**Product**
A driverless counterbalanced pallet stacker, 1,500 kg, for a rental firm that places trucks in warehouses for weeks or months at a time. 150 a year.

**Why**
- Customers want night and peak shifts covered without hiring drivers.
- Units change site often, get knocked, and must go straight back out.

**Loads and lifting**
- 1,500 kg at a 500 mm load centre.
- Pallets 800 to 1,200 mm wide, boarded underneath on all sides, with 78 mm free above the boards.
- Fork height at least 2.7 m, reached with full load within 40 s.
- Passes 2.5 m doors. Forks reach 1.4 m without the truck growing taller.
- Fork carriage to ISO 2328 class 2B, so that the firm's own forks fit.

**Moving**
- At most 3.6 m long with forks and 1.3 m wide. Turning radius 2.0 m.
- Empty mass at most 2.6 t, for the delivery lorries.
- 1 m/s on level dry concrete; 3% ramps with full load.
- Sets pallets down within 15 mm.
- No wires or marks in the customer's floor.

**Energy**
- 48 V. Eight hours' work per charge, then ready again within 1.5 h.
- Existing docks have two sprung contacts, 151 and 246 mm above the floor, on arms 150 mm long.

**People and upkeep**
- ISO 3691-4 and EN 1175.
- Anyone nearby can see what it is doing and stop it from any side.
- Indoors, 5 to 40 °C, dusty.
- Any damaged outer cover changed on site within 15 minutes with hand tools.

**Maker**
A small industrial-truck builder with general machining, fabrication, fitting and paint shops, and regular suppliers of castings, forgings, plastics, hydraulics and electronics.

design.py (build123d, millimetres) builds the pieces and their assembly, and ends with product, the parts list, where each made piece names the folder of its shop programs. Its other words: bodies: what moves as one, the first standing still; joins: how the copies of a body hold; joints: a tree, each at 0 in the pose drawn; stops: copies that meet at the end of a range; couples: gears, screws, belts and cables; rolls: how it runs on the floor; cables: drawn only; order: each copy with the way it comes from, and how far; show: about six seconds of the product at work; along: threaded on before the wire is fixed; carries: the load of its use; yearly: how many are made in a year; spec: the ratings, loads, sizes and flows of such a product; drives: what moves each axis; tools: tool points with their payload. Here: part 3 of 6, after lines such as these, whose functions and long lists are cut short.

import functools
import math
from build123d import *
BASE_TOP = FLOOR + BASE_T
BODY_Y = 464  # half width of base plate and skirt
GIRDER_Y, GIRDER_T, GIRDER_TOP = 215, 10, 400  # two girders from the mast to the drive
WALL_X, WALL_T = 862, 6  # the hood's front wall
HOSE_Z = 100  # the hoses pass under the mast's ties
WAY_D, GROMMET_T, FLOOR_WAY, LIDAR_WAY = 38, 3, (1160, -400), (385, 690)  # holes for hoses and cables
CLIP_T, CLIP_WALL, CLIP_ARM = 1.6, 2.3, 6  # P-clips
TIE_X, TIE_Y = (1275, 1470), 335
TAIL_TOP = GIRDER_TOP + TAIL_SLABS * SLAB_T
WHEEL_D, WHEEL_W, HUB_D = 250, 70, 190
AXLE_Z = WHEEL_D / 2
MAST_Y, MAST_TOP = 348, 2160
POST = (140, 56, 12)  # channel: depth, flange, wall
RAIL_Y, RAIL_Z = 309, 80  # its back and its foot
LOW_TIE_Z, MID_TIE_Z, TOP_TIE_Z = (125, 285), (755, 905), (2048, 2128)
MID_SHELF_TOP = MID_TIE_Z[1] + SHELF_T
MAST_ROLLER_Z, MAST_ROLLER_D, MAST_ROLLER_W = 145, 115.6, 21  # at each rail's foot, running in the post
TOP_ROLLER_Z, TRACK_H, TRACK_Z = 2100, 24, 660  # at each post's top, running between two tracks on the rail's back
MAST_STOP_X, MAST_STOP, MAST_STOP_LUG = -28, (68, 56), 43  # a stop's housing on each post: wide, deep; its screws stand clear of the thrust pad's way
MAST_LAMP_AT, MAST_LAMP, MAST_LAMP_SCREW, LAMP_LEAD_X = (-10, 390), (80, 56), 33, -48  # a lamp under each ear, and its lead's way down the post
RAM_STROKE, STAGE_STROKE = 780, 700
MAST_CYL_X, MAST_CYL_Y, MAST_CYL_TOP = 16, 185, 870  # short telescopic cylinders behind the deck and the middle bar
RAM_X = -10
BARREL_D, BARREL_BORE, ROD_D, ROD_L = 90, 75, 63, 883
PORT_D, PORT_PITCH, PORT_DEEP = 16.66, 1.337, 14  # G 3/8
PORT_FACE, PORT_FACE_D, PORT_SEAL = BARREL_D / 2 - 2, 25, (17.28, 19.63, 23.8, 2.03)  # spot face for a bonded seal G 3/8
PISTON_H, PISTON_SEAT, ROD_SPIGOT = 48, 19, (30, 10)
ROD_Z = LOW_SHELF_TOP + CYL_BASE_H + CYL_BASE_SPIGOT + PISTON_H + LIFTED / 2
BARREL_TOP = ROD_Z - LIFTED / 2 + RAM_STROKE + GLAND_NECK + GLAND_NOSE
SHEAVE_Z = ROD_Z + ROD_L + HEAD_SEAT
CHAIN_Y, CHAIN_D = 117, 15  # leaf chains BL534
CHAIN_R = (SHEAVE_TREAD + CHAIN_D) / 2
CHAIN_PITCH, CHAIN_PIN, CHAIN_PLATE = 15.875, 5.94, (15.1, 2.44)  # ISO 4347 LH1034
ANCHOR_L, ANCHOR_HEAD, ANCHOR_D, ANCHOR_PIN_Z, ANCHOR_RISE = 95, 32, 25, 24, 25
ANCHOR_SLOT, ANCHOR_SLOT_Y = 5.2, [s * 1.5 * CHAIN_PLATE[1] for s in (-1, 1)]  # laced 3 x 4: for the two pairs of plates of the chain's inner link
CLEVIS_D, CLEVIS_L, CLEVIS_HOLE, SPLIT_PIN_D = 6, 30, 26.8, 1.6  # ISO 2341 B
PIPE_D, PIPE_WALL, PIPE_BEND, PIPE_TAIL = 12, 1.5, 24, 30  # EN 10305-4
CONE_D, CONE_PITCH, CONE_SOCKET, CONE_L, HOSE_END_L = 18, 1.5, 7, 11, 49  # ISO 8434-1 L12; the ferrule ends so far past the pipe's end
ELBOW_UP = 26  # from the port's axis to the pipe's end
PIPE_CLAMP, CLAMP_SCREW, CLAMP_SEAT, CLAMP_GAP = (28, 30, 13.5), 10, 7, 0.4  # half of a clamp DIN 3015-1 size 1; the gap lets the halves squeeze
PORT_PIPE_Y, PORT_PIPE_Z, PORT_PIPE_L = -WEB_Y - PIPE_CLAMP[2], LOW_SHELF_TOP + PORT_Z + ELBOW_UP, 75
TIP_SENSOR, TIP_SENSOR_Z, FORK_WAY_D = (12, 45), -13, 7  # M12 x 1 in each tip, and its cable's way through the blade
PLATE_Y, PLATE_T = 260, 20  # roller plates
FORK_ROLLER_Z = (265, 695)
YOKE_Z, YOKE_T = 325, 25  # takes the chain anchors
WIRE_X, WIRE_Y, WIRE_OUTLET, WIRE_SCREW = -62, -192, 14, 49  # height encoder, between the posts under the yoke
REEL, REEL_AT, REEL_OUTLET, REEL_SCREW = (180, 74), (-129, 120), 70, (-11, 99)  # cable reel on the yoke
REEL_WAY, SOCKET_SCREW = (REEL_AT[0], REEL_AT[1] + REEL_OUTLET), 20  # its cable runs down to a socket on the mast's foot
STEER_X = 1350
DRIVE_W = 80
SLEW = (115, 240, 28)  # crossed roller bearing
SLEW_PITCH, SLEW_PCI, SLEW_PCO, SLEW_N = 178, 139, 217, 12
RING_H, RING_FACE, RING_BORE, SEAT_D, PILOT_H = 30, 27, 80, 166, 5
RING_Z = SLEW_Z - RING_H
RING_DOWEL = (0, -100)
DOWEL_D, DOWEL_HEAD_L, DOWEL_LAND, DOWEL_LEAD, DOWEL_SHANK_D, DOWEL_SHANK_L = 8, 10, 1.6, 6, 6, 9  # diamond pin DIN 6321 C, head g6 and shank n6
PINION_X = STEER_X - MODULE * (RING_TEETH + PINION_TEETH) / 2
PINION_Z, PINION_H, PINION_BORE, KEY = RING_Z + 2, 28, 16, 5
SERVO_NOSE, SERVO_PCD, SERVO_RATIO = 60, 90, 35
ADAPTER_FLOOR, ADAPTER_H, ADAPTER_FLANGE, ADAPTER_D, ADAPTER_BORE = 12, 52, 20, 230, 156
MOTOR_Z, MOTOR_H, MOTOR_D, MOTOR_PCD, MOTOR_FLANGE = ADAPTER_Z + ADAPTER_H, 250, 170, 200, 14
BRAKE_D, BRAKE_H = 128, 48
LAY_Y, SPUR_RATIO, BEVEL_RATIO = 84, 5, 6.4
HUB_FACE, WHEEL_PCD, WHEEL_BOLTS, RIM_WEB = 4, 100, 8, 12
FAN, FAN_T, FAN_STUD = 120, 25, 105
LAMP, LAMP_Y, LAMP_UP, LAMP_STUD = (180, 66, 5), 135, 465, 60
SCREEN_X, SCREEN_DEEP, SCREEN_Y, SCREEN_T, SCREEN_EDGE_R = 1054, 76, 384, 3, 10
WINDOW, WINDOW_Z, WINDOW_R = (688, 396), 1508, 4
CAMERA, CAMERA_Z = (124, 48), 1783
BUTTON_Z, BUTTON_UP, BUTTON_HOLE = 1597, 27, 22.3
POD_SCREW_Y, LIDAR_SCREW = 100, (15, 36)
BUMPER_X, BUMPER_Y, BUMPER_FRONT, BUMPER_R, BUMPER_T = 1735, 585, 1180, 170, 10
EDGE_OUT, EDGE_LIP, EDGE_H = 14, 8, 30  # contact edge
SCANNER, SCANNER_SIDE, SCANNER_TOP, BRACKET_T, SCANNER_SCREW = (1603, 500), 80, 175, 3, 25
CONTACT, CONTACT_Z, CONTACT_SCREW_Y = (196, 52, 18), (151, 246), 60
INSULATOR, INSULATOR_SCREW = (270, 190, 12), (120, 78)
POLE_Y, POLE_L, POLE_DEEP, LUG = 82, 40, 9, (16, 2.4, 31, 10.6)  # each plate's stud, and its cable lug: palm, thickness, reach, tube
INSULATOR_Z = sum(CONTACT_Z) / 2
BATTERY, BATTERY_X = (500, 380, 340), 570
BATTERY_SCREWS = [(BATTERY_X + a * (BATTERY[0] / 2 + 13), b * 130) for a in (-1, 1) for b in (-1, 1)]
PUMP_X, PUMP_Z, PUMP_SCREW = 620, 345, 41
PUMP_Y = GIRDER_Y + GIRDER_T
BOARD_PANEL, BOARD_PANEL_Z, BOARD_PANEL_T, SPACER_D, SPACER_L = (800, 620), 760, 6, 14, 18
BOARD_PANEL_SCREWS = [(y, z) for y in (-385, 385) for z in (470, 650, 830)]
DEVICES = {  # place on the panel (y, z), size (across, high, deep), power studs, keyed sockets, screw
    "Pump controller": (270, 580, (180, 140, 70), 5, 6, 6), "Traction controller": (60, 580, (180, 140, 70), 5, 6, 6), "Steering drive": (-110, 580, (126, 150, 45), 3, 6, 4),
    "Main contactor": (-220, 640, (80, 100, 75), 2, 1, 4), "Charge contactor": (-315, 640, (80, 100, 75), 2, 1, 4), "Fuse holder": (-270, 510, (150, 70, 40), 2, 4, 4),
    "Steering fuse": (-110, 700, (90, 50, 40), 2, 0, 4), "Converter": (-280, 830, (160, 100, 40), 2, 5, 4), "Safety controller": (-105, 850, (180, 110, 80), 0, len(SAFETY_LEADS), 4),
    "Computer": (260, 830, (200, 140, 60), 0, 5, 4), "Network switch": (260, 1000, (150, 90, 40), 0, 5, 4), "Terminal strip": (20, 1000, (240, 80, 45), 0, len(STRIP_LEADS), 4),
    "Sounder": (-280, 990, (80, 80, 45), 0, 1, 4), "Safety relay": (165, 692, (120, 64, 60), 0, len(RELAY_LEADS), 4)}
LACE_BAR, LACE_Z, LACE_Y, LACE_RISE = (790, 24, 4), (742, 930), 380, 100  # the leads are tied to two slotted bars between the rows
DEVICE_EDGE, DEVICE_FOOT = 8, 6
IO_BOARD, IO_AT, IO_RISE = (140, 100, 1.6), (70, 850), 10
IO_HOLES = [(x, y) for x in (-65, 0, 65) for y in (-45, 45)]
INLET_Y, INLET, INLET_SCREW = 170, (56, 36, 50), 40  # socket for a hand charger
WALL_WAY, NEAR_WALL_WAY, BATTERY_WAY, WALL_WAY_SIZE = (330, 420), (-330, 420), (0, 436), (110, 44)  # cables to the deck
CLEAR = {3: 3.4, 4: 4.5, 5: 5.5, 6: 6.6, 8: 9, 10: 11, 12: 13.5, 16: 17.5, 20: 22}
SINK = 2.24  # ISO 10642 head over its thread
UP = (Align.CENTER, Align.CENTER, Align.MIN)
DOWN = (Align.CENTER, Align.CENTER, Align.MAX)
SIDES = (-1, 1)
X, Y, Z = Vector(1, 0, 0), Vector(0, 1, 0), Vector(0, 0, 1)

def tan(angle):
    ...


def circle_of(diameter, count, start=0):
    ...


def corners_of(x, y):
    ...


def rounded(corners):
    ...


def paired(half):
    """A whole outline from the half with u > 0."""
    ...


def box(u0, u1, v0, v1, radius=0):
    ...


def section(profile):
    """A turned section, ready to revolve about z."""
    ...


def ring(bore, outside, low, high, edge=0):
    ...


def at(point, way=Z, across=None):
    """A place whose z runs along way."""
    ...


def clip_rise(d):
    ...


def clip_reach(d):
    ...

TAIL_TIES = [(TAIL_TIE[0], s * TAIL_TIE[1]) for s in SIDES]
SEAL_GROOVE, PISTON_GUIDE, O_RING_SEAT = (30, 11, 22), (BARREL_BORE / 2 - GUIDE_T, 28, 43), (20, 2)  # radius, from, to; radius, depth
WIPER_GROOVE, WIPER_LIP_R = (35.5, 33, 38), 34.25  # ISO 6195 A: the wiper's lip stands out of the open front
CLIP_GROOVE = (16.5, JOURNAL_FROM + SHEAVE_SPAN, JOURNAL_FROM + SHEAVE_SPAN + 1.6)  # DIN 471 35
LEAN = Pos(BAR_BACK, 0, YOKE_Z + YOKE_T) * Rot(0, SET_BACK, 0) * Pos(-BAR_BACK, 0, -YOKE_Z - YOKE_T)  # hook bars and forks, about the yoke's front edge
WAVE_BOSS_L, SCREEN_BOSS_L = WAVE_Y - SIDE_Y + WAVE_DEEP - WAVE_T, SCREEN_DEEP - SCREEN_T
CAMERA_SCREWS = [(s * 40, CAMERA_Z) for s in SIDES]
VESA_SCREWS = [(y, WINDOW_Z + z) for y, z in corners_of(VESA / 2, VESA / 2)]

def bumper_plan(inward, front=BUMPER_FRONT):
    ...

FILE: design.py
def make_insulator():
    with BuildPart() as plate:
        with BuildSketch():
            RectangleRounded(*INSULATOR[:2], 8)
        extrude(amount=INSULATOR[2])
        with Locations(*corners_of(*INSULATOR_SCREW), *corners_of(CONTACT_SCREW_Y, CONTACT_Z[1] - INSULATOR_Z)):
            Hole(CLEAR[6] / 2)
        with Locations(*[(-s * POLE_Y, z - INSULATOR_Z) for s, z in zip(SIDES, CONTACT_Z)]):
            Hole(CLEAR[8] / 2)
    return plate.part


def device_screws(name):
    """Two screws, at opposite corners of a small device; four for the motor controllers."""
    y, z, (wide, high, _), *_, screw = DEVICES[name]
    corners = corners_of(wide / 2 - DEVICE_EDGE, high / 2 - DEVICE_EDGE)
    return [(y + a, z + b) for a, b in (corners if screw == 6 else corners[::3])]


IO_SCREWS = [(IO_AT[0] + y, IO_AT[1] + z) for y, z in IO_HOLES]
LACE_POSTS = [(s * LACE_Y, z) for z in LACE_Z for s in SIDES]


def make_electrical_panel():
    with BuildPart() as panel:
        with BuildSketch():
            with Locations((0, BOARD_PANEL_Z)):
                RectangleRounded(*BOARD_PANEL, 10)
        extrude(amount=BOARD_PANEL_T)
        with Locations(*BOARD_PANEL_SCREWS):
            Hole(CLEAR[6] / 2)
        for name, (*_, screw) in DEVICES.items():
            with Locations(*device_screws(name)):
                Hole(screw / 2)
        with Locations(*IO_SCREWS):
            Hole(3 / 2)
        with Locations(*LACE_POSTS):
            Hole(6 / 2)
    return panel.part


def make_lacing_bar():
    with BuildPart() as bar:
        with BuildSketch():
            RectangleRounded(*LACE_BAR[:2], 6)
            with GridLocations(50, 0, 14, 1):  # for cable ties
                SlotOverall(30, 6, mode=Mode.SUBTRACT)
        extrude(amount=LACE_BAR[2])
        with Locations((-LACE_Y, 0), (LACE_Y, 0)):
            Hole(CLEAR[6] / 2)
    return bar.part


def make_io_board():
    with BuildPart() as board:
        Box(*IO_BOARD, align=UP)
        with Locations(*IO_HOLES):
            Hole(3.2 / 2)
    return board.part


STANDARD = {
    "Mast screw": "ISO4762 M16x30", "Mast dowel": "ISO2338 12x30", "Foot screw": "ISO10642 M12x35", "Shelf screw": "ISO4762 M12x40", "Pad screw": "ISO10642 M6x16",
    "Piston screw": "ISO4762 M12x40", "Crosshead screw": "ISO4762 M12x80", "Anchor nut": "ISO4032 M16", "Latch screw": "ISO4762 M10x55",
    "End screw": "ISO10642 M12x30", "Cap screw": "ISO10642 M8x30", "Tie rod": "ROD M20x790", "Tail rod": "ROD M20x410", "Tie nut": "ISO4032 M20", "Tie washer": "ISO7089 M20",
    "Slewing screw": "ISO4762 M8x40", "Drive screw": "ISO4762 M8x90", "Motor screw": "ISO4762 M10x30", "Wheel bolt": "ISO4762 M10x25",
    "Steering stop screw": "ISO4762 M12x20", "Servo screw": "ISO4762 M6x25", "Pinion screw": "ISO4762 M6x16", "Switch screw": "ISO4762 M5x45",
    "Pump screw": "ISO4762 M10x25", "Pump motor screw": "ISO4762 M8x30", "Gear pump screw": "ISO4762 M8x90", "Coil nut": "ISO4032 M12",
    "Battery screw": "ISO4762 M8x16", "Panel screw": "ISO4762 M6x30", "Controller screw": "ISO4762 M6x12", "Device screw": "ISO4762 M4x12",
    "Board screw": "ISO4762 M3x6", "Reel screw": "ISO4762 M5x16", "Sensor screw": "ISO4762 M5x30", "Clip screw": "ISO7380 M5x10", "Bumper screw": "ISO7380 M10x20",
    "Tab screw": "ISO7380 M6x12", "Scanner screw": "ISO4762 M5x25", "Insulator washer": "ISO7089 M6", "Insulator screw": "ISO4762 M6x20", "Side screw": "ISO7380 M5x8",
    "Pole stud": f"ROD M8x{POLE_L}", "Pole nut": "ISO4032 M8", "Fan stud": "STUD M4x35", "Fan nut": "ISO10511 M4", "Lamp nut": "ISO10511 M5", "Boss screw": "ISO4762 M6x20", "Lid screw": "ISO7380 M6x10", "Screen screw": "ISO7380 M6x20",
    "Display screw": "ISO7380 M4x12", "Screen foot screw": "ISO7380 M6x20", "Lidar shelf screw": "ISO4762 M6x20", "Lidar screw": "ISO4762 M5x16", "Pod screw": "ISO7380 M6x12",
    "Guard screw": "ISO10642 M4x12", "Hood screw": "ISO7380 M6x16", "Lacing screw": "ISO7380 M6x12", "Inlet screw": "ISO7380 M5x10", "Bracket screw": "ISO7380 M4x12",
    "Clamp screw": "ISO4762 M6x25", "Top screw": "ISO10642 M16x30", "Post screw": "ISO4762 M5x16"}
CAP_HEAD = {3: 5.5, 4: 7, 5: 8.5, 6: 10, 8: 13, 10: 16, 12: 18, 16: 24}
BUTTON_HEAD = {4: 7.6, 5: 9.5, 6: 10.5, 10: 17.5}
SOCKET = {3: 2.5, 4: 3, 5: 4, 6: 5, 8: 6, 10: 8, 12: 10, 16: 14}
NUT = {4: (7, 3.2), 5: (8, 4.7), 8: (13, 6.8), 12: (18, 10.8), 16: (24, 14.8), 20: (30, 18)}
LOCK_RING = {4: (6.6, 5), 5: (7.5, 6.2)}
WASHER = {6: (6.4, 12, 1.6), 20: (21, 37, 3)}


def make_standard(name):
    norm, size = STANDARD[name].split()
    d, length = [*map(int, size.lstrip("M").split("x")), 0][:2]
    r, tip = d / 2, [(0, -length), (d / 2, -length, min(0.12 * d, 0.6))]
    with BuildPart() as part:
        if norm in ("ISO4032", "ISO10511"):
            with BuildSketch():
                RegularPolygon(NUT[d][0] / 2, 6, major_radius=False)
                Circle(r, mode=Mode.SUBTRACT)
            extrude(amount=NUT[d][1])
            if norm == "ISO10511":
                revolve(section(ring(d, LOCK_RING[d][0], NUT[d][1], LOCK_RING[d][1], 0.5)), Axis.Z)
        elif norm == "ISO7089":
            revolve(section(ring(*WASHER[d][:2], 0, WASHER[d][2])), Axis.Z)
        elif norm in ("ISO2338", "STUD"):
            revolve(section([(0, 0), (r, 0, 0.3), (r, length, 0.3), (0, length)]), Axis.Z)
        elif norm == "ROD":
            revolve(section(tip + [(r, 0), (0, 0)]), Axis.Z)
        else:
            if norm == "ISO4762":
                head, key = [(r, 0), (CAP_HEAD[d] / 2, 0), (CAP_HEAD[d] / 2, d, 0.1 * d), (0, d)], SOCKET[d]
            elif norm == "ISO7380":
                head, key = [(r, 0), (BUTTON_HEAD[d] / 2, 0), (BUTTON_HEAD[d] / 2, 0.08 * d), (0.4 * BUTTON_HEAD[d], 0.33 * d), (0.45 * d, 0.55 * d), (0, 0.55 * d)], 0.62 * d
            else:
                head, key = [(r, r - SINK * r), (SINK * r, 0), (0, 0)], 0.62 * d
            revolve(section(tip + head), Axis.Z)
            with BuildSketch(Plane.XY.offset(head[-1][1])):
                RegularPolygon(key / 2, 6, major_radius=False)
            extrude(amount=-0.45 * d, mode=Mode.SUBTRACT)
    return part.part


def make_race(bore, outside, wide, inner, pitch=None, inner_wide=None):
    """One ring of a rolling bearing; the row of balls or rollers is a ridge on the inner ring."""
    p, h, c, top = (pitch or (bore + outside) / 2) / 2, min(wide / 4, (outside - bore) / 10), (inner_wide or wide) / 2, inner_wide or wide
    with BuildPart() as race:
        if inner:
            revolve(section([(bore / 2, 0, 0.5), (p - 1, 0), (p - 1, c - h), (p, c - h), (p + h, c), (p, c + h), (p - 1, c + h), (p - 1, top), (bore / 2, top, 0.5)]), Axis.Z)
        else:
            revolve(section([(p + 0.05, 0), (outside / 2, 0, 1), (outside / 2, wide, 1), (p + 0.05, wide), (p + 0.05, c + h), (p + 0.05 + h, c), (p + 0.05, c - h)]), Axis.Z)
    return race.part


def make_ring(bore, outside, high):
    """Spacers, washers and seals."""
    with BuildPart() as part:
        revolve(section(ring(bore, outside, 0, high)), Axis.Z)
    return part.part


def make_tyre(wide, bore):
    with BuildPart() as tyre:
        revolve(Plane.XZ * rounded([(bore / 2, 0), (WHEEL_D / 2, 0, 7), (WHEEL_D / 2, wide, 7), (bore / 2, wide)]), Axis.Z)
    return tyre.part


def make_grommet(hole, bore, plate):
    with BuildPart() as bush:
        revolve(section([(bore / 2, -GROMMET_T), (hole / 2 + 4, -GROMMET_T, 1), (hole / 2 + 4, 0), (hole / 2 + 0.4, 0), (hole / 2 + 0.4, plate, 0.5), (bore / 2, plate)]), Axis.Z)
    return bush.part


def make_slot_grommet():
    with BuildPart() as bush:
        for wider, high, mode in ((8, -GROMMET_T, Mode.ADD), (0.8, WALL_T, Mode.ADD), (-2 * GROMMET_T, WALL_T, Mode.SUBTRACT)):
            with BuildSketch():
                SlotOverall(*[size + wider for size in WALL_WAY_SIZE])
            extrude(amount=high, both=mode == Mode.SUBTRACT, mode=mode)
    return bush.part


def make_port_seal_lip():
    r, web, t = PORT_SEAL[0] / 2, PORT_SEAL[1] / 2 - 0.01, PORT_SEAL[3]
    with BuildPart() as lip:
        revolve(section([(r, 0.6), (r + 0.3, -0.3), (r + 0.6, -0.3), (web, 0), (web, t), (r + 0.6, t + 0.3), (r + 0.3, t + 0.3), (r, t - 0.6)]), Axis.Z)
    return lip.part


def make_anchor_pin():
    r = CHAIN_PIN / 2
    with BuildPart() as pin:
        revolve(section([(0, -CLEVIS_L), (r, -CLEVIS_L, 1), (r, 0), (5, 0), (5, 2, 0.5), (0, 2)]), Axis.Z)
        with Locations(at((0, 0, -CLEVIS_HOLE), Y)):
            Hole(SPLIT_PIN_D / 2)
    return pin.part


def make_split_pin():
    """Its legs are bent apart behind the anchor's pin."""
    with BuildPart() as pin:
        with Locations((0, 0, 0.8)):
            Cylinder(1.4 / 2, CLEVIS_D + 2, align=DOWN)
        with Locations(at((0, 0, 1.9), Y)):
            Cylinder(2.8 / 2, 1.2)
            Hole(0.7)
        with Locations(*[at((0, 0, -CLEVIS_D - 0.6), (s * tan(60), 0, -1), Y) for s in SIDES]):
            Cylinder(0.45, 6, align=UP)
    return pin.part


def make_fitting(thread_d, thread_l, across, high):
    """A hexagon on a short thread: plug, breather, pressure sensor, end of the draw wire."""
    with BuildPart() as fitting:
        with BuildSketch():
            RegularPolygon(across / 2, 6, major_radius=False)
        extrude(amount=high)
        Cylinder(thread_d / 2, thread_l, align=DOWN)
    return fitting.part


def make_cable_lug():
    palm, t, reach, tube = LUG
    with BuildPart() as lug:
        with BuildSketch():
            add(box(-palm / 2, reach - 15, -palm / 2, palm / 2, palm / 2 - 1))
        extrude(amount=t)
        with Locations(at((reach, 0, tube / 2), X)):
            Cylinder(tube / 2, 19, align=DOWN)
            Cylinder(4.1, 15, align=DOWN, mode=Mode.SUBTRACT)
        Hole(8.4 / 2)
    return lug.part


def make_o_ring():
    with BuildPart() as seal:
        Torus(O_RING_SEAT[0] - 1.25, 1.25)
    return seal.part


def make_piston_seal():
    """A U-cup, its lips toward the oil at z = 0."""
    r, out = SEAL_GROOVE[0], BARREL_BORE / 2
    with BuildPart() as seal:
        revolve(section([(r + 0.5, 10), (r + 0.3, 6), (r - 0.3, 1.8), (r + 0.9, 0), (r + 2.3, 0), ((r + out) / 2, 4.5), (out - 2.3, 0), (out - 0.9, 0), (out + 0.75, 1.8), (out - 0.3, 6), (out - 0.5, 10)]), Axis.Z)
    return seal.part


def make_guide_ring(bore, outside):
    """A strip 15 wide, sprung into its groove."""
    with BuildPart() as guide:
        revolve(section(ring(bore, outside, 0.1, 14.9)), Axis.Z, 354)
    return guide.part


def make_wiper():
    r, (out, low, high) = ROD_D / 2, WIPER_GROOVE
    with BuildPart() as wiper:
        revolve(section([(r + 0.8, 0), (out + 0.1, 0), (out + 0.1, high - low), (WIPER_LIP_R - 0.1, high - low), (WIPER_LIP_R - 0.6, 7), (r + 0.4, 8), (r - 0.6, 7.5), (r + 0.8, 4)]), Axis.Z)
    return wiper.part


def make_circlip():
    with BuildPart() as clip:
        with BuildSketch():
            Circle(20.5)
            Circle(CLIP_GROOVE[0], mode=Mode.SUBTRACT)
            add(box(-2, 2, 0, 30), mode=Mode.SUBTRACT)
        extrude(amount=1.5)
    return clip.part


def make_standoff(across, length, male, male_l, female, female_l):
    with BuildPart() as post:
        with BuildSketch():
            RegularPolygon(across / 2, 6, major_radius=False)
        extrude(amount=length)
        Cylinder(male / 2, male_l, align=DOWN)
        with Locations((0, 0, length)):
            Hole(female / 2, female_l)
    return post.part


def make_cable_clip(d):
    with BuildPart() as clip:
        extrude(box(-6, clip_reach(d), -6, 6), CLIP_T)
        with Locations(at((clip_reach(d), 0, clip_rise(d)), Y)):
            Cylinder(clip_rise(d) - 0.1, 12)
            Hole(d / 2 + 0.05)
        Hole(CLEAR[5] / 2)
    return clip.part


# ================================================================ bought units of the mast
def make_chain_link():
    """The leaf chain's last inner link: two pairs of plates on the next pin."""
    high, thick = CHAIN_PLATE
    with BuildPart() as link:
        for y in ANCHOR_SLOT_Y:
            with BuildSketch(Plane.XZ.offset(y)):
                SlotCenterPoint((0, CHAIN_PITCH / 2), (0, 0), high)
                Circle(CLEVIS_D / 2 - 0.01, mode=Mode.SUBTRACT)
            extrude(amount=thick, both=True)
        with Locations(at((0, 0, CHAIN_PITCH), Y)):
            Cylinder(CHAIN_PIN / 2, 20)
    return link.part


# The pump's oil lifts the sleeve alone. What the sleeve's ring of 52 / 41 displaces passes two holes into the closed sleeve, and lifts the plunger of 32 as far again.
STAGE_FLOOR, STAGE_TOP, STAGE_HEAD = 20, MAST_CYL_TOP - BASE_TOP, MID_TIE_Z[1] - BASE_TOP
STAGE_PORT, STAGE_PISTON, SLEEVE_FLOOR, PLUNGER_COLLAR = 51, (34, 52), 44, 20


def make_mast_barrel():
    """Its only port lies behind a hose-burst valve."""
    gland, port_z = STAGE_PISTON[1] + STAGE_STROKE, HOSE_Z - BASE_TOP
    with BuildPart() as barrel:
        revolve(section([(0, 0), (32, 0, 1), (32, STAGE_TOP, 3), (20.55, STAGE_TOP), (20.55, gland), (26, gland), (26, STAGE_FLOOR), (0, STAGE_FLOOR)]), Axis.Z)
        with Locations(at((28, 0, port_z), X)):
            Cylinder(11, STAGE_PORT - 28, align=UP)
        with Locations(at((STAGE_PORT, 0, port_z), X)):
            Hole(4, 35)
        with Locations(at((0, 0, 0), -Z)):
            Hole(12 / 2, 17)
    return barrel.part

def make_mast_sleeve():
    """Its seals, and the valve in its floor that evens the stages at the bottom of each stroke, stay undrawn"""
    (low, high), gland = STAGE_PISTON, SLEEVE_FLOOR + PLUNGER_COLLAR + STAGE_STROKE
    with BuildPart() as sleeve:
        revolve(section([(0, STAGE_FLOOR), (15, STAGE_FLOOR), (15, low), (25.95, low), (25.95, high), (20.5, high), (20.5, STAGE_TOP + 8, 1), (16.05, STAGE_TOP + 8), (16.05, gland), (17.5, gland),
                         (17.5, SLEEVE_FLOOR), (0, SLEEVE_FLOOR)]), Axis.Z)
        with Locations(at((0, 0, high + 4), X)):
            Hole(3)
    return sleeve.part


def make_mast_plunger():
    """Solid; the oil passes two flats on its collar."""
    low, neck = SLEEVE_FLOOR, STAGE_HEAD - 20
    with BuildPart() as plunger:
        revolve(section([(0, low), (17.45, low, 2), (17.45, low + PLUNGER_COLLAR), (16, low + PLUNGER_COLLAR), (16, neck), (22, neck), (22, STAGE_HEAD, 1), (0, STAGE_HEAD)]), Axis.Z)
        with Locations(*[(s * 21.2, 0, low) for s in SIDES]):
            Box(10, 20, PLUNGER_COLLAR, align=UP, mode=Mode.SUBTRACT)
        with Locations((0, 0, STAGE_HEAD)):
            Hole(12 / 2, 17)
    return plunger.part


CONE_PROFILE = [(PIPE_D / 2, -CONE_SOCKET), (CONE_D / 2, -CONE_SOCKET, 0.8), (CONE_D / 2, CONE_L - CONE_SOCKET), (PIPE_D / 2 - PIPE_WALL, CONE_L - CONE_SOCKET), (PIPE_D / 2 - PIPE_WALL, 0), (PIPE_D / 2, 0)]
ELBOW_AXIS = -PORT_PIPE_Y - PORT_FACE - PORT_SEAL[3]
PIPE_NUT_L, PIPE_NUT_BACK = 15, 13


def make_port_elbow():
    neck = ELBOW_UP - CONE_L + CONE_SOCKET
    with BuildPart() as elbow:
        Cylinder(PORT_D / 2, PORT_DEEP, align=DOWN)
        Cylinder(PORT_FACE_D / 2, 5, align=UP)
        with Locations((0, 0, 5)):
            Box(22, 22, ELBOW_AXIS + 6, align=UP)
        with Locations(at((0, 0, ELBOW_AXIS), Y)):
            Cylinder(8, neck, align=UP)
            Cylinder(4.5, neck, align=UP, mode=Mode.SUBTRACT)
        add(at((0, ELBOW_UP, ELBOW_AXIS), -Y) * Solid.revolve(section(CONE_PROFILE), 360, Axis.Z))
        with Locations((0, 0, ELBOW_AXIS + 4)):
            Cylinder(4.5, 2 * ELBOW_AXIS, align=DOWN, mode=Mode.SUBTRACT)
    return elbow.part


def make_hose_end():
    """The pipe ends on z = 0 in its cone; the hose leaves the crimped ferrule along z."""
    with BuildPart() as end:
        revolve(section(CONE_PROFILE), Axis.Z)
        with BuildSketch(Plane.XY.offset(CONE_L - CONE_SOCKET)):
            RegularPolygon(19 / 2, 6, major_radius=False)
            Circle(4, mode=Mode.SUBTRACT)
        extrude(amount=10)
        revolve(section(ring(8, 23, CONE_L - CONE_SOCKET + 10, HOSE_END_L, 1)), Axis.Z)
    return end.part


def make_pipe_nut():
    """With the cutting ring, which is set on the pipe for good."""
    with BuildPart() as nut:
        with BuildSketch(Plane.XY.offset(-PIPE_NUT_BACK)):
            RegularPolygon(22 / 2, 6, major_radius=False)
            Circle(PIPE_D / 2, mode=Mode.SUBTRACT)
        extrude(amount=PIPE_NUT_L)
        with Locations((0, 0, -CONE_SOCKET - 1.5)):
            Cylinder(CONE_D / 2, PIPE_NUT_L, align=UP, mode=Mode.SUBTRACT)
    return nut.part


def make_pipe_clamp():
    """One half; the pipe lies along y in its face."""
    long, wide, high = PIPE_CLAMP
    with BuildPart() as half:
        with BuildSketch(Plane.XY.offset(CLAMP_GAP / 2)):
            add(box(CLAMP_SCREW + 8 - long, CLAMP_SCREW + 8, -wide / 2, wide / 2, 3))
        extrude(amount=high - CLAMP_GAP / 2)
        with Locations(at((0, 0, 0), Y)):
            Hole(PIPE_D / 2)
        with Locations((CLAMP_SCREW, 0, high)):
            CounterBoreHole(CLEAR[6] / 2, 11 / 2, CLAMP_SEAT)
    return half.part


WIRE_H, WIRE_END_H, REEL_FOOT, SOCKET_H = 78, 12, 5, 60
REEL_AXIS = REEL_FOOT + REEL[0] / 2 - 2


def make_height_encoder():
    with BuildPart() as case:
        Box(114, 60, REEL_FOOT, align=UP)
        with Locations(at((0, 0, WIRE_H / 2), Y)):
            Box(78, WIRE_H - 6, 72)
        fillet(case.edges().filter_by(Axis.Y).group_by(Axis.Z)[-1], 18)
        with Locations((-WIRE_OUTLET, 0, 0)):
            Cylinder(7, WIRE_H, align=UP)
        with Locations((-WIRE_SCREW, 0), (WIRE_SCREW, 0)):
            Hole(CLEAR[5] / 2)
    return case.part


def make_cable_reel():
    """Drum, spring and slip ring side by side in one case; the drum takes three layers of four turns on a core of 100."""
    with BuildPart() as reel:
        with BuildSketch():
            RectangleRounded(50, 2 * REEL_SCREW[1] + 14, 6)
        extrude(amount=REEL_FOOT)
        add(at((0, 0, REEL_AXIS), X) * Solid.revolve(section([(0, -REEL[1] / 2), (REEL[0] / 2, -REEL[1] / 2, 5), (REEL[0] / 2, REEL[1] / 2, 5), (0, REEL[1] / 2)]), 360, Axis.Z))
        with Locations((0, REEL_OUTLET, 0)):
            Cylinder(11, REEL_AXIS, align=UP)
        with Locations(*[(REEL_SCREW[0], s * REEL_SCREW[1]) for s in SIDES]):
            Hole(CLEAR[5] / 2)
    return reel.part


def make_reel_socket():
    with BuildPart() as socket:
        with BuildSketch():
            RectangleRounded(2 * SOCKET_SCREW + 14, 28, 6)
        extrude(amount=REEL_FOOT)
        Cylinder(11, SOCKET_H, align=UP)
        with Locations(at((0, 0, HOSE_Z - BASE_TOP), -Y)):
            Cylinder(9, 30, align=UP)
        with Locations((-SOCKET_SCREW, 0), (SOCKET_SCREW, 0)):
            Hole(CLEAR[5] / 2)
    return socket.part


def make_tip_sensor():
    with BuildPart() as sensor:
        Cylinder(TIP_SENSOR[0] / 2, TIP_SENSOR[1], align=DOWN)
        Hole(4, 1)  # lens
    return sensor.part


SENSOR_DEEP = 20


def make_fork_sensor(wide, screw):
    with BuildPart() as sensor:
        with BuildSketch():
            RectangleRounded(wide, 34, 4)
        extrude(amount=SENSOR_DEEP)
        with BuildSketch(Plane.XY.offset(SENSOR_DEEP)):  # lens
            SlotOverall(2 * screw - 12, 16)
        extrude(amount=3)
        with Locations((-screw, 0), (screw, 0)):
            Hole(CLEAR[5] / 2)
    return sensor.part


# ================================================================ bought drive unit; gears are drawn at their pitch sizes
CASE_Z, GEAR_Z, CROWN_Y, TAPER_Y, TAPER = (258, 304), (272, 292), (97, 112), (34, 60), (40, 68, 19)
SPUR_R = LAY_Y / (1 + SPUR_RATIO)
BEVEL_R = CROWN_Y[0] - LAY_Y - 0.5
WHEEL_AXIS = at((0, 0, AXLE_Z), Y)


def make_gearbox_housing():
    crown = BEVEL_R * BEVEL_RATIO
    with BuildPart() as housing:
        with BuildSketch(Plane.XY.offset(CASE_Z[0])):
            SlotCenterPoint((0, LAY_Y / 2), (0, LAY_Y), 160)
        extrude(amount=CASE_Z[1] - CASE_Z[0])
        revolve(section([(0, CASE_Z[1] - 6), (112, CASE_Z[1] - 6), (112, RING_Z), (RING_BORE / 2 - 0.02, RING_Z), (RING_BORE / 2 - 0.02, RING_Z + PILOT_H, 1), (0, RING_Z + PILOT_H)]), Axis.Z)
        with Locations((0, LAY_Y + 3, AXLE_Z)):
            Box(84, 76, CASE_Z[0] - AXLE_Z, align=UP)
        add(WHEEL_AXIS * Solid.revolve(section([(0, 23), (50, 23), (50, 46), (crown + 10, 46, 6), (crown + 10, 128, 8), (0, 128)]), 360, Axis.Z))
        add(WHEEL_AXIS * Solid.revolve(section([(0, 20), (TAPER[1] / 2, 20), (TAPER[1] / 2, TAPER_Y[0] + TAPER[2]), (30, TAPER_Y[0] + TAPER[2]), (30, TAPER_Y[1]), (TAPER[1] / 2, TAPER_Y[1]),
                                                (TAPER[1] / 2, 90), (45, 90), (45, 66), (crown + 3, 66), (crown + 3, 118), (0, 118)]), 360, Axis.Z), mode=Mode.SUBTRACT)
        with Locations((0, LAY_Y, GEAR_Z[0] - 1)):
            Cylinder(LAY_Y - SPUR_R + 3, GEAR_Z[1] - GEAR_Z[0] + 4, align=UP, mode=Mode.SUBTRACT)
            Cylinder(15.05, 75, align=DOWN, mode=Mode.SUBTRACT)
        with Locations((0, 0, GEAR_Z[0] - 1)):
            Cylinder(20.05, RING_Z, align=UP, mode=Mode.SUBTRACT)
        with Locations(*[(x, y, RING_Z) for x, y in circle_of(SLEW_PCI, SLEW_N)]):
            Hole(8 / 2, 23)
        with Locations((*RING_DOWEL, RING_Z)):
            Hole(DOWEL_D / 2 + 0.02, 14)
    return housing.part


def make_gear_dowel():
    """The gearbox's spigot centres the ring gear, and this pin only clocks it: it is pressed in with its two lands facing along the gear's circumference."""
    head, shank = DOWEL_D / 2 - 0.005, DOWEL_SHANK_D / 2 + 0.006
    with BuildPart() as pin:
        revolve(section([(0, -DOWEL_HEAD_L), (head - DOWEL_LEAD * tan(15), -DOWEL_HEAD_L), (head, DOWEL_LEAD - DOWEL_HEAD_L), (head, 0), (0, 0)]), Axis.Z)
        land_x = math.sqrt(head ** 2 - (DOWEL_LAND / 2) ** 2)
        ridge = DOWEL_LAND / 2 + land_x * tan(30)
        extrude(rounded([(ridge / tan(30), 0), (0, ridge), (-ridge / tan(30), 0), (0, -ridge)]), -DOWEL_HEAD_L, mode=Mode.INTERSECT)
        revolve(section([(0, 0), (shank, 0), (shank, DOWEL_SHANK_L, 0.6), (0, DOWEL_SHANK_L)]), Axis.Z)
    return pin.part


def make_gearbox_output():
    with BuildPart() as shaft:
        revolve(section([(0, HUB_FACE - 8), (29.98, HUB_FACE - 8, 1), (29.98, HUB_FACE), (62, HUB_FACE), (62, 20), (25, 20), (25, TAPER_Y[0]), (TAPER[0] / 2, TAPER_Y[0]), (TAPER[0] / 2, TAPER_Y[1] + TAPER[2]),
                         (25, TAPER_Y[1] + TAPER[2]), (25, CROWN_Y[0]), (BEVEL_R * BEVEL_RATIO, CROWN_Y[0]), (BEVEL_R * BEVEL_RATIO, CROWN_Y[1], 5), (0, CROWN_Y[1])]), Axis.Z)
        with Locations(*circle_of(WHEEL_PCD, WHEEL_BOLTS)):
            Cylinder(10 / 2, 21, align=UP, mode=Mode.SUBTRACT)
    return shaft.part


def make_gearbox_layshaft():
    crown_top = AXLE_Z + BEVEL_R * BEVEL_RATIO
    with BuildPart() as shaft:
        revolve(section([(0, crown_top - 24), (BEVEL_R - 3, crown_top - 24), (BEVEL_R, crown_top), (BEVEL_R, crown_top + 6), (15, crown_top + 6), (15, GEAR_Z[0]), (LAY_Y - SPUR_R - 0.3, GEAR_Z[0]),
                         (LAY_Y - SPUR_R - 0.3, GEAR_Z[1]), (0, GEAR_Z[1])]), Axis.Z)
    return shaft.part


SHAFT_END = 310


def make_gearbox_input():
    with BuildPart() as pinion:
        revolve(section([(0, GEAR_Z[0]), (SPUR_R, GEAR_Z[0]), (SPUR_R, GEAR_Z[1] + 2), (20, GEAR_Z[1] + 2), (20, 345), (12, 345, 0.5), (12, SHAFT_END - 2), (0, SHAFT_END - 2)]), Axis.Z)
        with Locations((12, 0, SHAFT_END)):
            Box(6.6, 8, 40, align=UP, mode=Mode.SUBTRACT)
    return pinion.part


def make_drive_rim():
    half = DRIVE_W / 2
    with BuildPart() as rim:
        revolve(section([(30, HUB_FACE - RIM_WEB), (HUB_D / 2 - 12, HUB_FACE - RIM_WEB), (HUB_D / 2 - 8, -half), (HUB_D / 2, -half), (HUB_D / 2, half), (HUB_D / 2 - 8, half), (HUB_D / 2 - 12, HUB_FACE), (30, HUB_FACE)]), Axis.Z)
        with Locations(*circle_of(WHEEL_PCD, WHEEL_BOLTS)):
            Hole(CLEAR[10] / 2)
    return rim.part


def make_slewing_ring(inner):
    with BuildPart() as race:
        add(make_race(*SLEW, inner, SLEW_PITCH))
        with Locations(*(circle_of(SLEW_PCI, SLEW_N) if inner else circle_of(SLEW_PCO, SLEW_N, 15))):
            Hole((CLEAR[8] if inner else 8) / 2)
    return race.part


MOTOR_BOX = (-MOTOR_D / 2 - 35, 190)  # terminal box, on the side of the controls


def make_traction_stator():
    with BuildPart() as motor:
        revolve(section([(12.05, -4), (ADAPTER_BORE / 2 - 0.03, -4, 1), (ADAPTER_BORE / 2 - 0.03, 0), (ADAPTER_D / 2, 0), (ADAPTER_D / 2, MOTOR_FLANGE), (MOTOR_D / 2, MOTOR_FLANGE), (MOTOR_D / 2, MOTOR_H, 4),
                         (12.05, MOTOR_H), (12.05, MOTOR_H - 38), (46, MOTOR_H - 38), (46, 38), (12.05, 38)]), Axis.Z)
        with Locations((0, 0, 40)):  # cooling ribs
            with PolarLocations(MOTOR_D / 2, 20):
                Box(16, 12, 105, align=UP, mode=Mode.SUBTRACT)
        with Locations((MOTOR_BOX[0] + 25, 0, MOTOR_BOX[1])):
            Box(50, 90, 70)
        with Locations(*circle_of(MOTOR_PCD, 4, 45)):
            Hole(CLEAR[10] / 2)
    return motor.part


def make_traction_rotor():
    low = SHAFT_END - MOTOR_Z
    with BuildPart() as rotor:
        revolve(section([(0, low), (12, low, 1), (12, 38.5), (45.6, 38.5), (45.6, MOTOR_H - 38.5), (12, MOTOR_H - 38.5), (12, MOTOR_H + BRAKE_H - 4), (5, MOTOR_H + BRAKE_H - 4), (5, MOTOR_H + BRAKE_H + 16), (0, MOTOR_H + BRAKE_H + 16)]), Axis.Z)
        with Locations((12, 0, low + 2)):  # its key
            Box(6, 8, 30, align=UP)
    return rotor.part


def make_brake_body():
    with BuildPart() as brake:
        revolve(section([(54, 0), (BRAKE_D / 2, 0), (BRAKE_D / 2, BRAKE_H, 2), (18, BRAKE_H), (18, 9.4), (54, 9.4)]), Axis.Z)
        with Locations((0, -BRAKE_D / 2 - 6, 14)):  # hand release, for towing
            Box(30, 18, 20, align=UP)
            Cylinder(4, 110, align=UP)
        with Locations((0, -BRAKE_D / 2 - 6, 120)):
            Cylinder(10, 30, align=UP)
    return brake.part


def make_brake_disc():
    with BuildPart() as disc:
        revolve(section([(12, 0.2), (50, 0.2), (50, 9.2), (17, 9.2), (17, 20), (12, 20)]), Axis.Z)
    return disc.part


ENCODER_H = 30


def make_motor_encoder():
    with BuildPart() as encoder:
        revolve(section([(5.2, 0), (29, 0), (29, ENCODER_H, 3), (0, ENCODER_H), (0, 18), (5.2, 18)]), Axis.Z)
    return encoder.part


SERVO_Z, SERVO_H, SERVO_FLANGE, KEY_L = 100, 120, 12, 25


def make_steering_gearhead():
    with BuildPart() as head:
        with BuildSketch():
            RectangleRounded(80, 80, 8)
        extrude(amount=SERVO_FLANGE)
        Cylinder(35, SERVO_Z, align=UP)
        Cylinder(SERVO_NOSE / 2, GIRDER_TOP - PINION_Z - PINION_H - 4, align=DOWN)
        revolve(section([(0, -60), (11.05, -60), (11.05, 19.8), (27, 19.8), (27, 80), (7.05, 80), (7.05, SERVO_Z), (0, SERVO_Z)]), Axis.Z, mode=Mode.SUBTRACT)
        with Locations(*circle_of(SERVO_PCD, 4, 45)):
            Hole(CLEAR[6] / 2)
    return head.part


def make_steering_output():
    """The planet carrier with its shaft."""
    low = PINION_Z - GIRDER_TOP
    with BuildPart() as shaft:
        revolve(section([(0, low + 0.5), (PINION_BORE / 2, low + 0.5, 0.5), (PINION_BORE / 2, low + PINION_H), (11, low + PINION_H), (11, 20), (26, 20), (26, 60), (0, 60)]), Axis.Z)
        with Locations((PINION_BORE / 2 - 3, 0, low + (PINION_H - KEY_L) / 2)):
            Box(KEY, KEY, KEY_L, align=(Align.MIN, Align.CENTER, Align.MIN), mode=Mode.SUBTRACT)
        with Locations(at((0, 0, low), -Z)):
            Hole(6 / 2, 16)
    return shaft.part


def make_pinion_key():
    with BuildPart() as key:
        with BuildSketch(Plane.YZ):
            SlotOverall(KEY_L, KEY, rotation=90)
        extrude(amount=KEY)
    return key.part


def make_steering_stator():
    with BuildPart() as motor:
        Box(60, 60, SERVO_H, align=UP)
        chamfer(motor.edges().filter_by(Axis.Z), 8)
        revolve(section([(0, 0), (7.05, 0), (7.05, 14.8), (16, 14.8), (16, 85.2), (0, 85.2)]), Axis.Z, mode=Mode.SUBTRACT)
        with Locations((-34, 0, 60), (-34, 0, 100)):  # power and encoder sockets
            Box(12, 20, 18)
    return motor.part


def make_steering_rotor():
    with BuildPart() as rotor:
        revolve(section([(0, 60.5 - SERVO_Z), (7, 60.5 - SERVO_Z), (7, 15), (15.6, 15), (15.6, 85), (0, 85)]), Axis.Z)
    return rotor.part


ZERO_H = 36


def make_zero_switch():
    with BuildPart() as switch:
        with BuildSketch():
            RectangleRounded(26, 38, 2)
        extrude(amount=ZERO_H)
        with Locations((0, -12), (0, 12)):
            Hole(CLEAR[5] / 2)
    return switch.part


# ================================================================ bought supply and controls
BLOCK, PUMP_AXIS, PUMP_OUTLETS, PUMP_NIPPLE = (110, 160, 80), 86, (35, 80, 125), 80
PUMP_MOTOR_H, PUMP_FLANGE, PUMP_MOTOR_SCREW, PUMP_BOX = 230, 12, (45, 60), (90, 180)
TANK_NECK, TANK_WALL = (100, 20), 3
TANK = (360, 164, PUMP_Z - BLOCK[2] / 2 - TANK_NECK[1] - BASE_TOP)  # it stands on the base plate
GEAR_PUMP_H, GEAR_PUMP_SCREW = 70, 24
STEM_Y, STEM_D, COIL_D, COIL_L = 110, 12, 44, 55
GAUGE_Y, GAUGE_THREAD, GAUGE_L = 59, (13.16, 12), 55  # G 1/4, behind the check valve


def make_valve_block():
    long, wide, high = BLOCK
    with BuildPart() as block:
        with Locations((0, wide / 2, 0)):
            Box(*BLOCK)
        with Locations((0, PUMP_AXIS, -high / 2)):  # spigot for the tank
            Cylinder(TANK_NECK[0] / 2, TANK_NECK[1], align=DOWN)
        with Locations(*[at((-long / 2, y, 0), -X) for y in PUMP_OUTLETS]):  # G 3/8 outlets
            Cylinder(11, PUMP_NIPPLE - long / 2, align=UP)
            Cylinder(4, PUMP_NIPPLE - long / 2, align=UP, mode=Mode.SUBTRACT)
        with Locations(at((long / 2, STEM_Y, 0), X)):  # stem of the lowering valve
            Cylinder(STEM_D / 2, COIL_L + 13, align=UP)
        with Locations(at((0, wide, 0), Y)):  # relief valve and manual lowering screw
            with GridLocations(50, 0, 2, 1):
                Cylinder(10, 24, align=UP)
        with Locations(at((long / 2, GAUGE_Y, 0), X)):
            Hole(GAUGE_THREAD[0] / 2, GAUGE_THREAD[1] + 2)
        with Locations(*[at((s * PUMP_SCREW, 0, 0), -Y) for s in SIDES]):
            Hole(10 / 2, 20)
        with Locations(*[(x, PUMP_AXIS + y, high / 2) for x, y in corners_of(*PUMP_MOTOR_SCREW)], *[at((s * GEAR_PUMP_SCREW, PUMP_AXIS, -high / 2 - TANK_NECK[1]), -Z) for s in SIDES]):
            Hole(8 / 2, 22)
    return block.part


def make_pump_motor():
    with BuildPart() as motor:
        with BuildSketch():
            RectangleRounded(BLOCK[0], 2 * PUMP_MOTOR_SCREW[1] + 20, 10)
        extrude(amount=PUMP_FLANGE)
        revolve(section([(0, PUMP_FLANGE), (64, PUMP_FLANGE), (64, PUMP_MOTOR_H, 8), (0, PUMP_MOTOR_H)]), Axis.Z)
        with Locations((PUMP_BOX[0] - 20, 0, PUMP_BOX[1])):
            Box(40, 80, 60)
        with Locations(*[(x, y, PUMP_FLANGE) for x, y in corners_of(*PUMP_MOTOR_SCREW)]):
            Hole(CLEAR[8] / 2, PUMP_FLANGE)
    return motor.part


def make_gear_pump():
    """With its suction pipe and strainer."""
    with BuildPart() as pump:
        with BuildSketch():
            RectangleRounded(70, 60, 14)
        extrude(amount=-GEAR_PUMP_H)
        Cylinder(8, TANK[2] - 30, align=DOWN)
        with Locations((0, 0, 30 - TANK[2])):
            Cylinder(16, 20, align=DOWN)
        with Locations(*[(s * GEAR_PUMP_SCREW, 0) for s in SIDES]):
            Hole(CLEAR[8] / 2, GEAR_PUMP_H)
    return pump.part


def make_oil_tank():
    (long, wide, high), (bore, neck), t = TANK, TANK_NECK, TANK_WALL
    with BuildPart() as tank:
        with BuildSketch(Plane.XY.offset(-neck)):
            RectangleRounded(long, wide, 30)
        extrude(amount=-high)
        with Locations((0, 0, -neck)):
            Cylinder(bore / 2 + t, neck - 2, align=UP)
        with Locations((-150, 50, -neck)):  # filler and breather
            Cylinder(15, 22, align=UP)
        with BuildSketch(Plane.XY.offset(-neck - t)):
            RectangleRounded(long - 2 * t, wide - 2 * t, 30 - t)
        extrude(amount=2 * t - high, mode=Mode.SUBTRACT)
        Hole(bore / 2 - 0.04, neck + t)
    return tank.part


def make_tank_band():
    r = TANK_NECK[0] / 2 + TANK_WALL
    with BuildPart() as band:
        Cylinder(r + 0.8, 12)
        with Locations(at((r + 5.5, 0, 0), Y)):
            Cylinder(5.5, 30)
        Hole(r)
    return band.part


def make_valve_coil():
    with BuildPart() as coil:
        revolve(section(ring(STEM_D + 0.2, COIL_D, 0, COIL_L, 2)), Axis.Z)
        with Locations((0, COIL_D / 2 + 6, COIL_L / 2)):  # socket
            Box(24, 20, 24)
    return coil.part


PLUG, PLUG_IN, PLUG_BACK, PLUG_UP = (80, 64, 26), 30, 50, 20  # the battery's plug: size, length in its socket, and place in front of the rear face and above the lid


def make_battery():
    long, wide, high = BATTERY
    with BuildPart() as battery:
        Box(*BATTERY, align=UP)
        fillet(battery.edges().filter_by(Axis.Z), 10)
        Box(long + 52, wide - 60, 5, align=UP)
        with Locations((0, 0, high - 25)):  # lid
            Box(long + 4, wide + 4, 25, align=UP)
        with BuildSketch(Plane.XZ):  # lifting eyes
            with Locations(*[(s * 150, high + 15) for s in SIDES]):
                Circle(27)
                Circle(15, mode=Mode.SUBTRACT)
        extrude(amount=5, both=True)
        with Locations((long / 2 - PLUG_BACK, 0, high + PLUG_UP)):  # socket
            Box(PLUG_IN + 10, PLUG[1] + 12, 2 * PLUG_UP, align=(Align.MAX, Align.CENTER, Align.CENTER))
            Box(PLUG_IN, *PLUG[1:], align=(Align.MAX, Align.CENTER, Align.CENTER), mode=Mode.SUBTRACT)
        with Locations(*[(x - BATTERY_X, y) for x, y in BATTERY_SCREWS]):
            Hole(CLEAR[8] / 2)
    return battery.part


def make_battery_plug():
    with BuildPart() as plug:
        Box(PLUG[2], PLUG[1], PLUG[0], align=UP)
        with Locations((0, 0, PLUG[0] - 14)):  # grip
            Box(PLUG[2] - 8, PLUG[1] + 30, 10, align=UP)
    return plug.part


def make_charge_inlet():
    """With its cap shut."""
    with BuildPart() as inlet:
        with BuildSketch():
            RectangleRounded(2 * INLET_SCREW + 14, INLET[1] + 14, 6)
        extrude(amount=4)
        with BuildSketch():
            RectangleRounded(*INLET[:2], 4)
        extrude(amount=-INLET[2])
        with Locations((-INLET_SCREW, 0), (INLET_SCREW, 0)):
            Hole(CLEAR[5] / 2)
    return inlet.part


TERMINAL_H, TERMINAL_ROW = 10, 9


def terminals(name, power):
    """Power studs stand in a row low on a device's front, its sockets in rows from the top."""
    _, _, (wide, high, deep), studs, sockets, _ = DEVICES[name]
    count, room = studs if power else sockets, wide - 4 * DEVICE_EDGE
    row = min(count, TERMINAL_ROW)
    return [(room * ((k % row + 0.5) / row - 0.5), (high / 2 - 18 - 36 * (k // row)) * (-1 if power else 1), deep) for k in range(count)]


def make_device(name):
    y, z, (wide, high, deep), studs, sockets, screw = DEVICES[name]
    with BuildPart() as device:
        with BuildSketch():
            RectangleRounded(wide, high, 4)
        extrude(amount=DEVICE_FOOT)
        with BuildSketch():
            RectangleRounded(wide - 4 * DEVICE_EDGE + 4, high - 6, 5)
        extrude(amount=deep)
        if studs:
            with Locations(*terminals(name, True)):
                Cylinder(7, TERMINAL_H, align=UP)
        if sockets:
            with Locations(*terminals(name, False)):
                Box(13, 16, TERMINAL_H, align=UP)
        if high >= 140:  # cooling ribs
            with Locations((0, 0, deep)):
                with GridLocations(14, 0, (wide - 40) // 14, 1):
                    Box(7, high - 76, 16, mode=Mode.SUBTRACT)
        with Locations(*[(a - y, b - z) for a, b in device_screws(name)]):
            Hole(CLEAR[screw] / 2)
    return device.part


NECK_L, CONTACTS_L, SHORT_L = 16, 47, 22  # panel devices: thread M22 x 1.5; depth with and without contact blocks


def make_panel_device(front, deep):
    """A button or lamp for a hole of 22.3; front is the section that stands before the panel."""
    with BuildPart() as device:
        revolve(Plane.XZ * rounded([(0, -deep), (9, -deep), (9, -NECK_L), (11, -NECK_L), (11, 0), *front]), Axis.Z)
    return device.part


STOP_BUTTON = [(15, 0), (15, 11), (9, 11), (9, 20), (20, 20), (20, 39, 10), (0, 39)]
SCREEN_STOP = [(14, 0), (14, 4), (9, 4), (9, 8), (15, 8), (15, 16, 4), (0, 16)]
FLUSH_BUTTON = [(15, 0), (15, 3, 1.5), (0, 3)]
LAMP_SOCKET = [(14, 0), (14, 4), (12, 4), (12, 40, 3), (0, 40)]
BEACON = [(40, 0), (40, 66, 36), (0, 66)]


def make_panel_nut():
    with BuildPart() as nut:
        with BuildSketch():
            RegularPolygon(14.5, 8)
            Circle(11, mode=Mode.SUBTRACT)
        extrude(amount=6)
    return nut.part


ISOLATOR_DEEP = 62


def make_isolator():
    with BuildPart() as switch:
        Cylinder(11, NECK_L, align=UP)
        with Locations((0, 0, NECK_L)):
            Box(18, 6, 22, align=UP)
        Box(64, 56, ISOLATOR_DEEP - TERMINAL_H, align=DOWN)
        with Locations((-18, 0), (18, 0)):
            Cylinder(7, ISOLATOR_DEEP, align=DOWN)
    return switch.part


def make_fan():
    with BuildPart() as fan:
        with BuildSketch():
            RectangleRounded(FAN, FAN, 7)
            Circle(FAN / 2 - 3, mode=Mode.SUBTRACT)
            Circle(21)
            with PolarLocations(38, 7):
                Rectangle(44, 14, rotation=25)
            with GridLocations(FAN_STUD, FAN_STUD, 2, 2):
                Circle(CLEAR[4] / 2, mode=Mode.SUBTRACT)
        extrude(amount=FAN_T)
    return fan.part


# ================================================================ bought sensors, lamps and display
def make_lamp():
    with BuildPart() as lamp:
        with BuildSketch():
            RectangleRounded(*LAMP[:2], 12)
        extrude(amount=LAMP[2])
        fillet(lamp.edges().group_by(Axis.Z)[-1], 2)
        with Locations((-LAMP_STUD, 0), (LAMP_STUD, 0)):
            Cylinder(5 / 2, 12, align=DOWN)
    return lamp.part


def make_mast_lamp():
    with BuildPart() as lamp:
        with BuildSketch():
            RectangleRounded(*MAST_LAMP, 8)
        extrude(amount=REEL_FOOT)
        revolve(section([(0, 0), (25, 0), (25, 60, 8), (0, 60)]), Axis.Z)
        with Locations((-MAST_LAMP_SCREW, 0), (MAST_LAMP_SCREW, 0)):
            Hole(CLEAR[5] / 2)
    return lamp.part


def make_mast_stop_box():
    """The lamp's lead passes through its terminals."""
    wide, deep = MAST_STOP
    with BuildPart() as case:
        with BuildSketch():
            RectangleRounded(wide, 2 * MAST_STOP_LUG + 16, 8)
        extrude(amount=REEL_FOOT)
        with BuildSketch():
            RectangleRounded(wide, wide, 8)
        extrude(amount=deep)
        with Locations((0, 0, deep)):
            Hole(BUTTON_HOLE / 2, CONTACTS_L + 2)
        with Locations((0, -MAST_STOP_LUG), (0, MAST_STOP_LUG)):
            Hole(CLEAR[5] / 2)
    return case.part


def make_display():
    """Open frame, 32 inches, VESA 100."""
    with BuildPart() as display:
        Box(160, 160, SCREEN_BOSS_L, align=UP)
        with Locations((0, 0, SCREEN_BOSS_L)):
            Box(WINDOW[0] + 24, WINDOW[1] + 24, 29, align=DOWN)
        with Locations(*[at((y, z - WINDOW_Z, 0), -Z) for y, z in VESA_SCREWS]):
            Hole(4 / 2, 10)
    return display.part


def make_display_glass():
    with BuildPart() as glass:
        with BuildSketch():
            RectangleRounded(WINDOW[0] - 1, WINDOW[1] - 1, WINDOW_R)
        extrude(amount=SCREEN_T - 1)
    return glass.part


def make_camera():
    with BuildPart() as camera:
        Box(100, 36, SCREEN_BOSS_L - 1, align=UP)
        with BuildSketch(Plane.XY.offset(SCREEN_BOSS_L - 1)):
            SlotOverall(CAMERA[0] - 1, CAMERA[1] - 1)
        extrude(amount=SCREEN_T + 1)
        with Locations(*[(s * 20, 0, SCREEN_DEEP) for s in SIDES]):
            Hole(11, 2)
        with Locations(*[at((y, 0, 0), -Z) for y, _ in CAMERA_SCREWS]):
            Hole(4 / 2, 10)
    return camera.part


LIDAR_BASE = 28


def make_lidar_base():
    with BuildPart() as base:
        revolve(section([(0, 0), (48, 0), (48, LIDAR_BASE, 3), (0, LIDAR_BASE)]), Axis.Z)
        with Locations(*[at((LIDAR_SCREW[0], s * LIDAR_SCREW[1], 0), -Z) for s in SIDES]):
            Hole(5 / 2, 13)
    return base.part


def make_lidar_head():
    with BuildPart() as head:
        revolve(section([(0, 0), (40, 0), (39, 52), (42, 62), (42, 73, 2), (0, 73)]), Axis.Z)
    return head.part


SCANNER_BASE = 40


def make_scanner_base():
    with BuildPart() as base:
        with BuildSketch():
            RectangleRounded(SCANNER_SIDE, SCANNER_SIDE, 8)
        extrude(amount=SCANNER_BASE)
        chamfer(base.edges().group_by(Axis.Z)[-1], 3)
        with BuildSketch(Plane.YZ.offset(SCANNER_SIDE / 2)):  # status window
            add(rounded(paired([(22, 3, 2), (7, 26, 5)])))
        extrude(amount=-3, mode=Mode.SUBTRACT)
        with Locations(*[at((0, s * SCANNER_SCREW, 0), -Z) for s in SIDES]):
            Hole(5 / 2, 15)
    return base.part


def make_scanner_head():
    with BuildPart() as head:
        revolve(section([(0, 0), (32, 0), (35, 52), (35, 58, 3), (0, 58)]), Axis.Z)
    return head.part


def make_contact_edge():
    with BuildPart() as edge:
        with BuildSketch():
            add(bumper_plan(0))
            add(bumper_plan(EDGE_OUT + EDGE_LIP, BUMPER_FRONT - 1), mode=Mode.SUBTRACT)
        extrude(amount=EDGE_H / 2, both=True)
        fillet([e for e in edge.edges() if abs(e.center().Z) > 1 and bumper_plan(0).outer_wire().distance_to((*tuple(e @ 0.5)[:2], 0)) < 0.01 and (e @ 0.5).X > BUMPER_FRONT + 1], 10)
        extrude(bumper_plan(EDGE_OUT, BUMPER_FRONT - 1), BUMPER_T / 2, both=True, mode=Mode.SUBTRACT)
    return edge.part


# ================================================================ where each copy stands
def upright(y):
    """A plate drawn in x and z, from y toward -y."""
    return Pos(0, y, 0) * Rot(90, 0, 0)


def both_sides(outer, thick):
    return [upright(thick - outer), upright(outer)]


def across(x, y=0, z=0):
    """A plate drawn in y and z, from x toward +x."""
    return at((x, y, z), X)


def facing(y, z):
    """Near and far copy of a channel, open toward the middle."""
    return [Pos(0, -y, z), Pos(0, y, z) * Rot(0, 0, 180)]


def raised(places, *heights):
    return [p * Pos(0, 0, h) for p in places for h in heights]


def spread(places, points, height=0, flip=False):
    return [p * Pos(u, v, height) * Rot(180 * flip, 0, 0) for p in places for u, v in points]


def leant(places):
    return [LEAN * p for p in places]


HERE = [Location()]
AXLES = [at((0, s * BODY_Y, AXLE_Z), s * Y, s * X) for s in SIDES]
MAST_STUDS = [at((0, s * RAIL_Y, MAST_ROLLER_Z), s * Y) for s in SIDES]
TOP_STUDS = [at((0, s * (MAST_Y - POST[2]), TOP_ROLLER_Z), -s * Y) for s in SIDES]
FORK_STUDS = [at((0, s * PLATE_Y, z), s * Y) for s in SIDES for z in FORK_ROLLER_Z]
MAST_CYLINDERS = [Pos(MAST_CYL_X, s * MAST_CYL_Y, BASE_TOP) for s in SIDES]
GLAND, PISTON = [Pos(RAM_X, 0, BARREL_TOP)], [Pos(RAM_X, 0, ROD_Z - PISTON_H)]
JOURNALS = [at((RAM_X, 0, SHEAVE_Z), s * Y) for s in SIDES]
ANCHOR_SEATS = [(x, s * CHAIN_Y, z) for x, z in ((RAM_X + CHAIN_R, MID_SHELF_TOP), (RAM_X - CHAIN_R, YOKE_Z + YOKE_T)) for s in SIDES]
ANCHORS = [Pos(x, y, z + ANCHOR_RISE) for x, y, z in ANCHOR_SEATS]
TIES = [Pos(x, s * TIE_Y, 0) for s in SIDES for x in TIE_X]
TAIL = spread(HERE, TAIL_TIES, TAIL_TOP)
STEERING = [Pos(STEER_X, 0, 0)]
DRIVE_AXLE = [STEERING[0] * WHEEL_AXIS]
SERVO = [Pos(PINION_X, 0, GIRDER_TOP)]
POWER_UNIT = Pos(PUMP_X, PUMP_Y, PUMP_Z)
PUMP = [POWER_UNIT * Pos(0, PUMP_AXIS, 0)]
GEAR_PUMP = raised(PUMP, -BLOCK[2] / 2 - TANK_NECK[1])
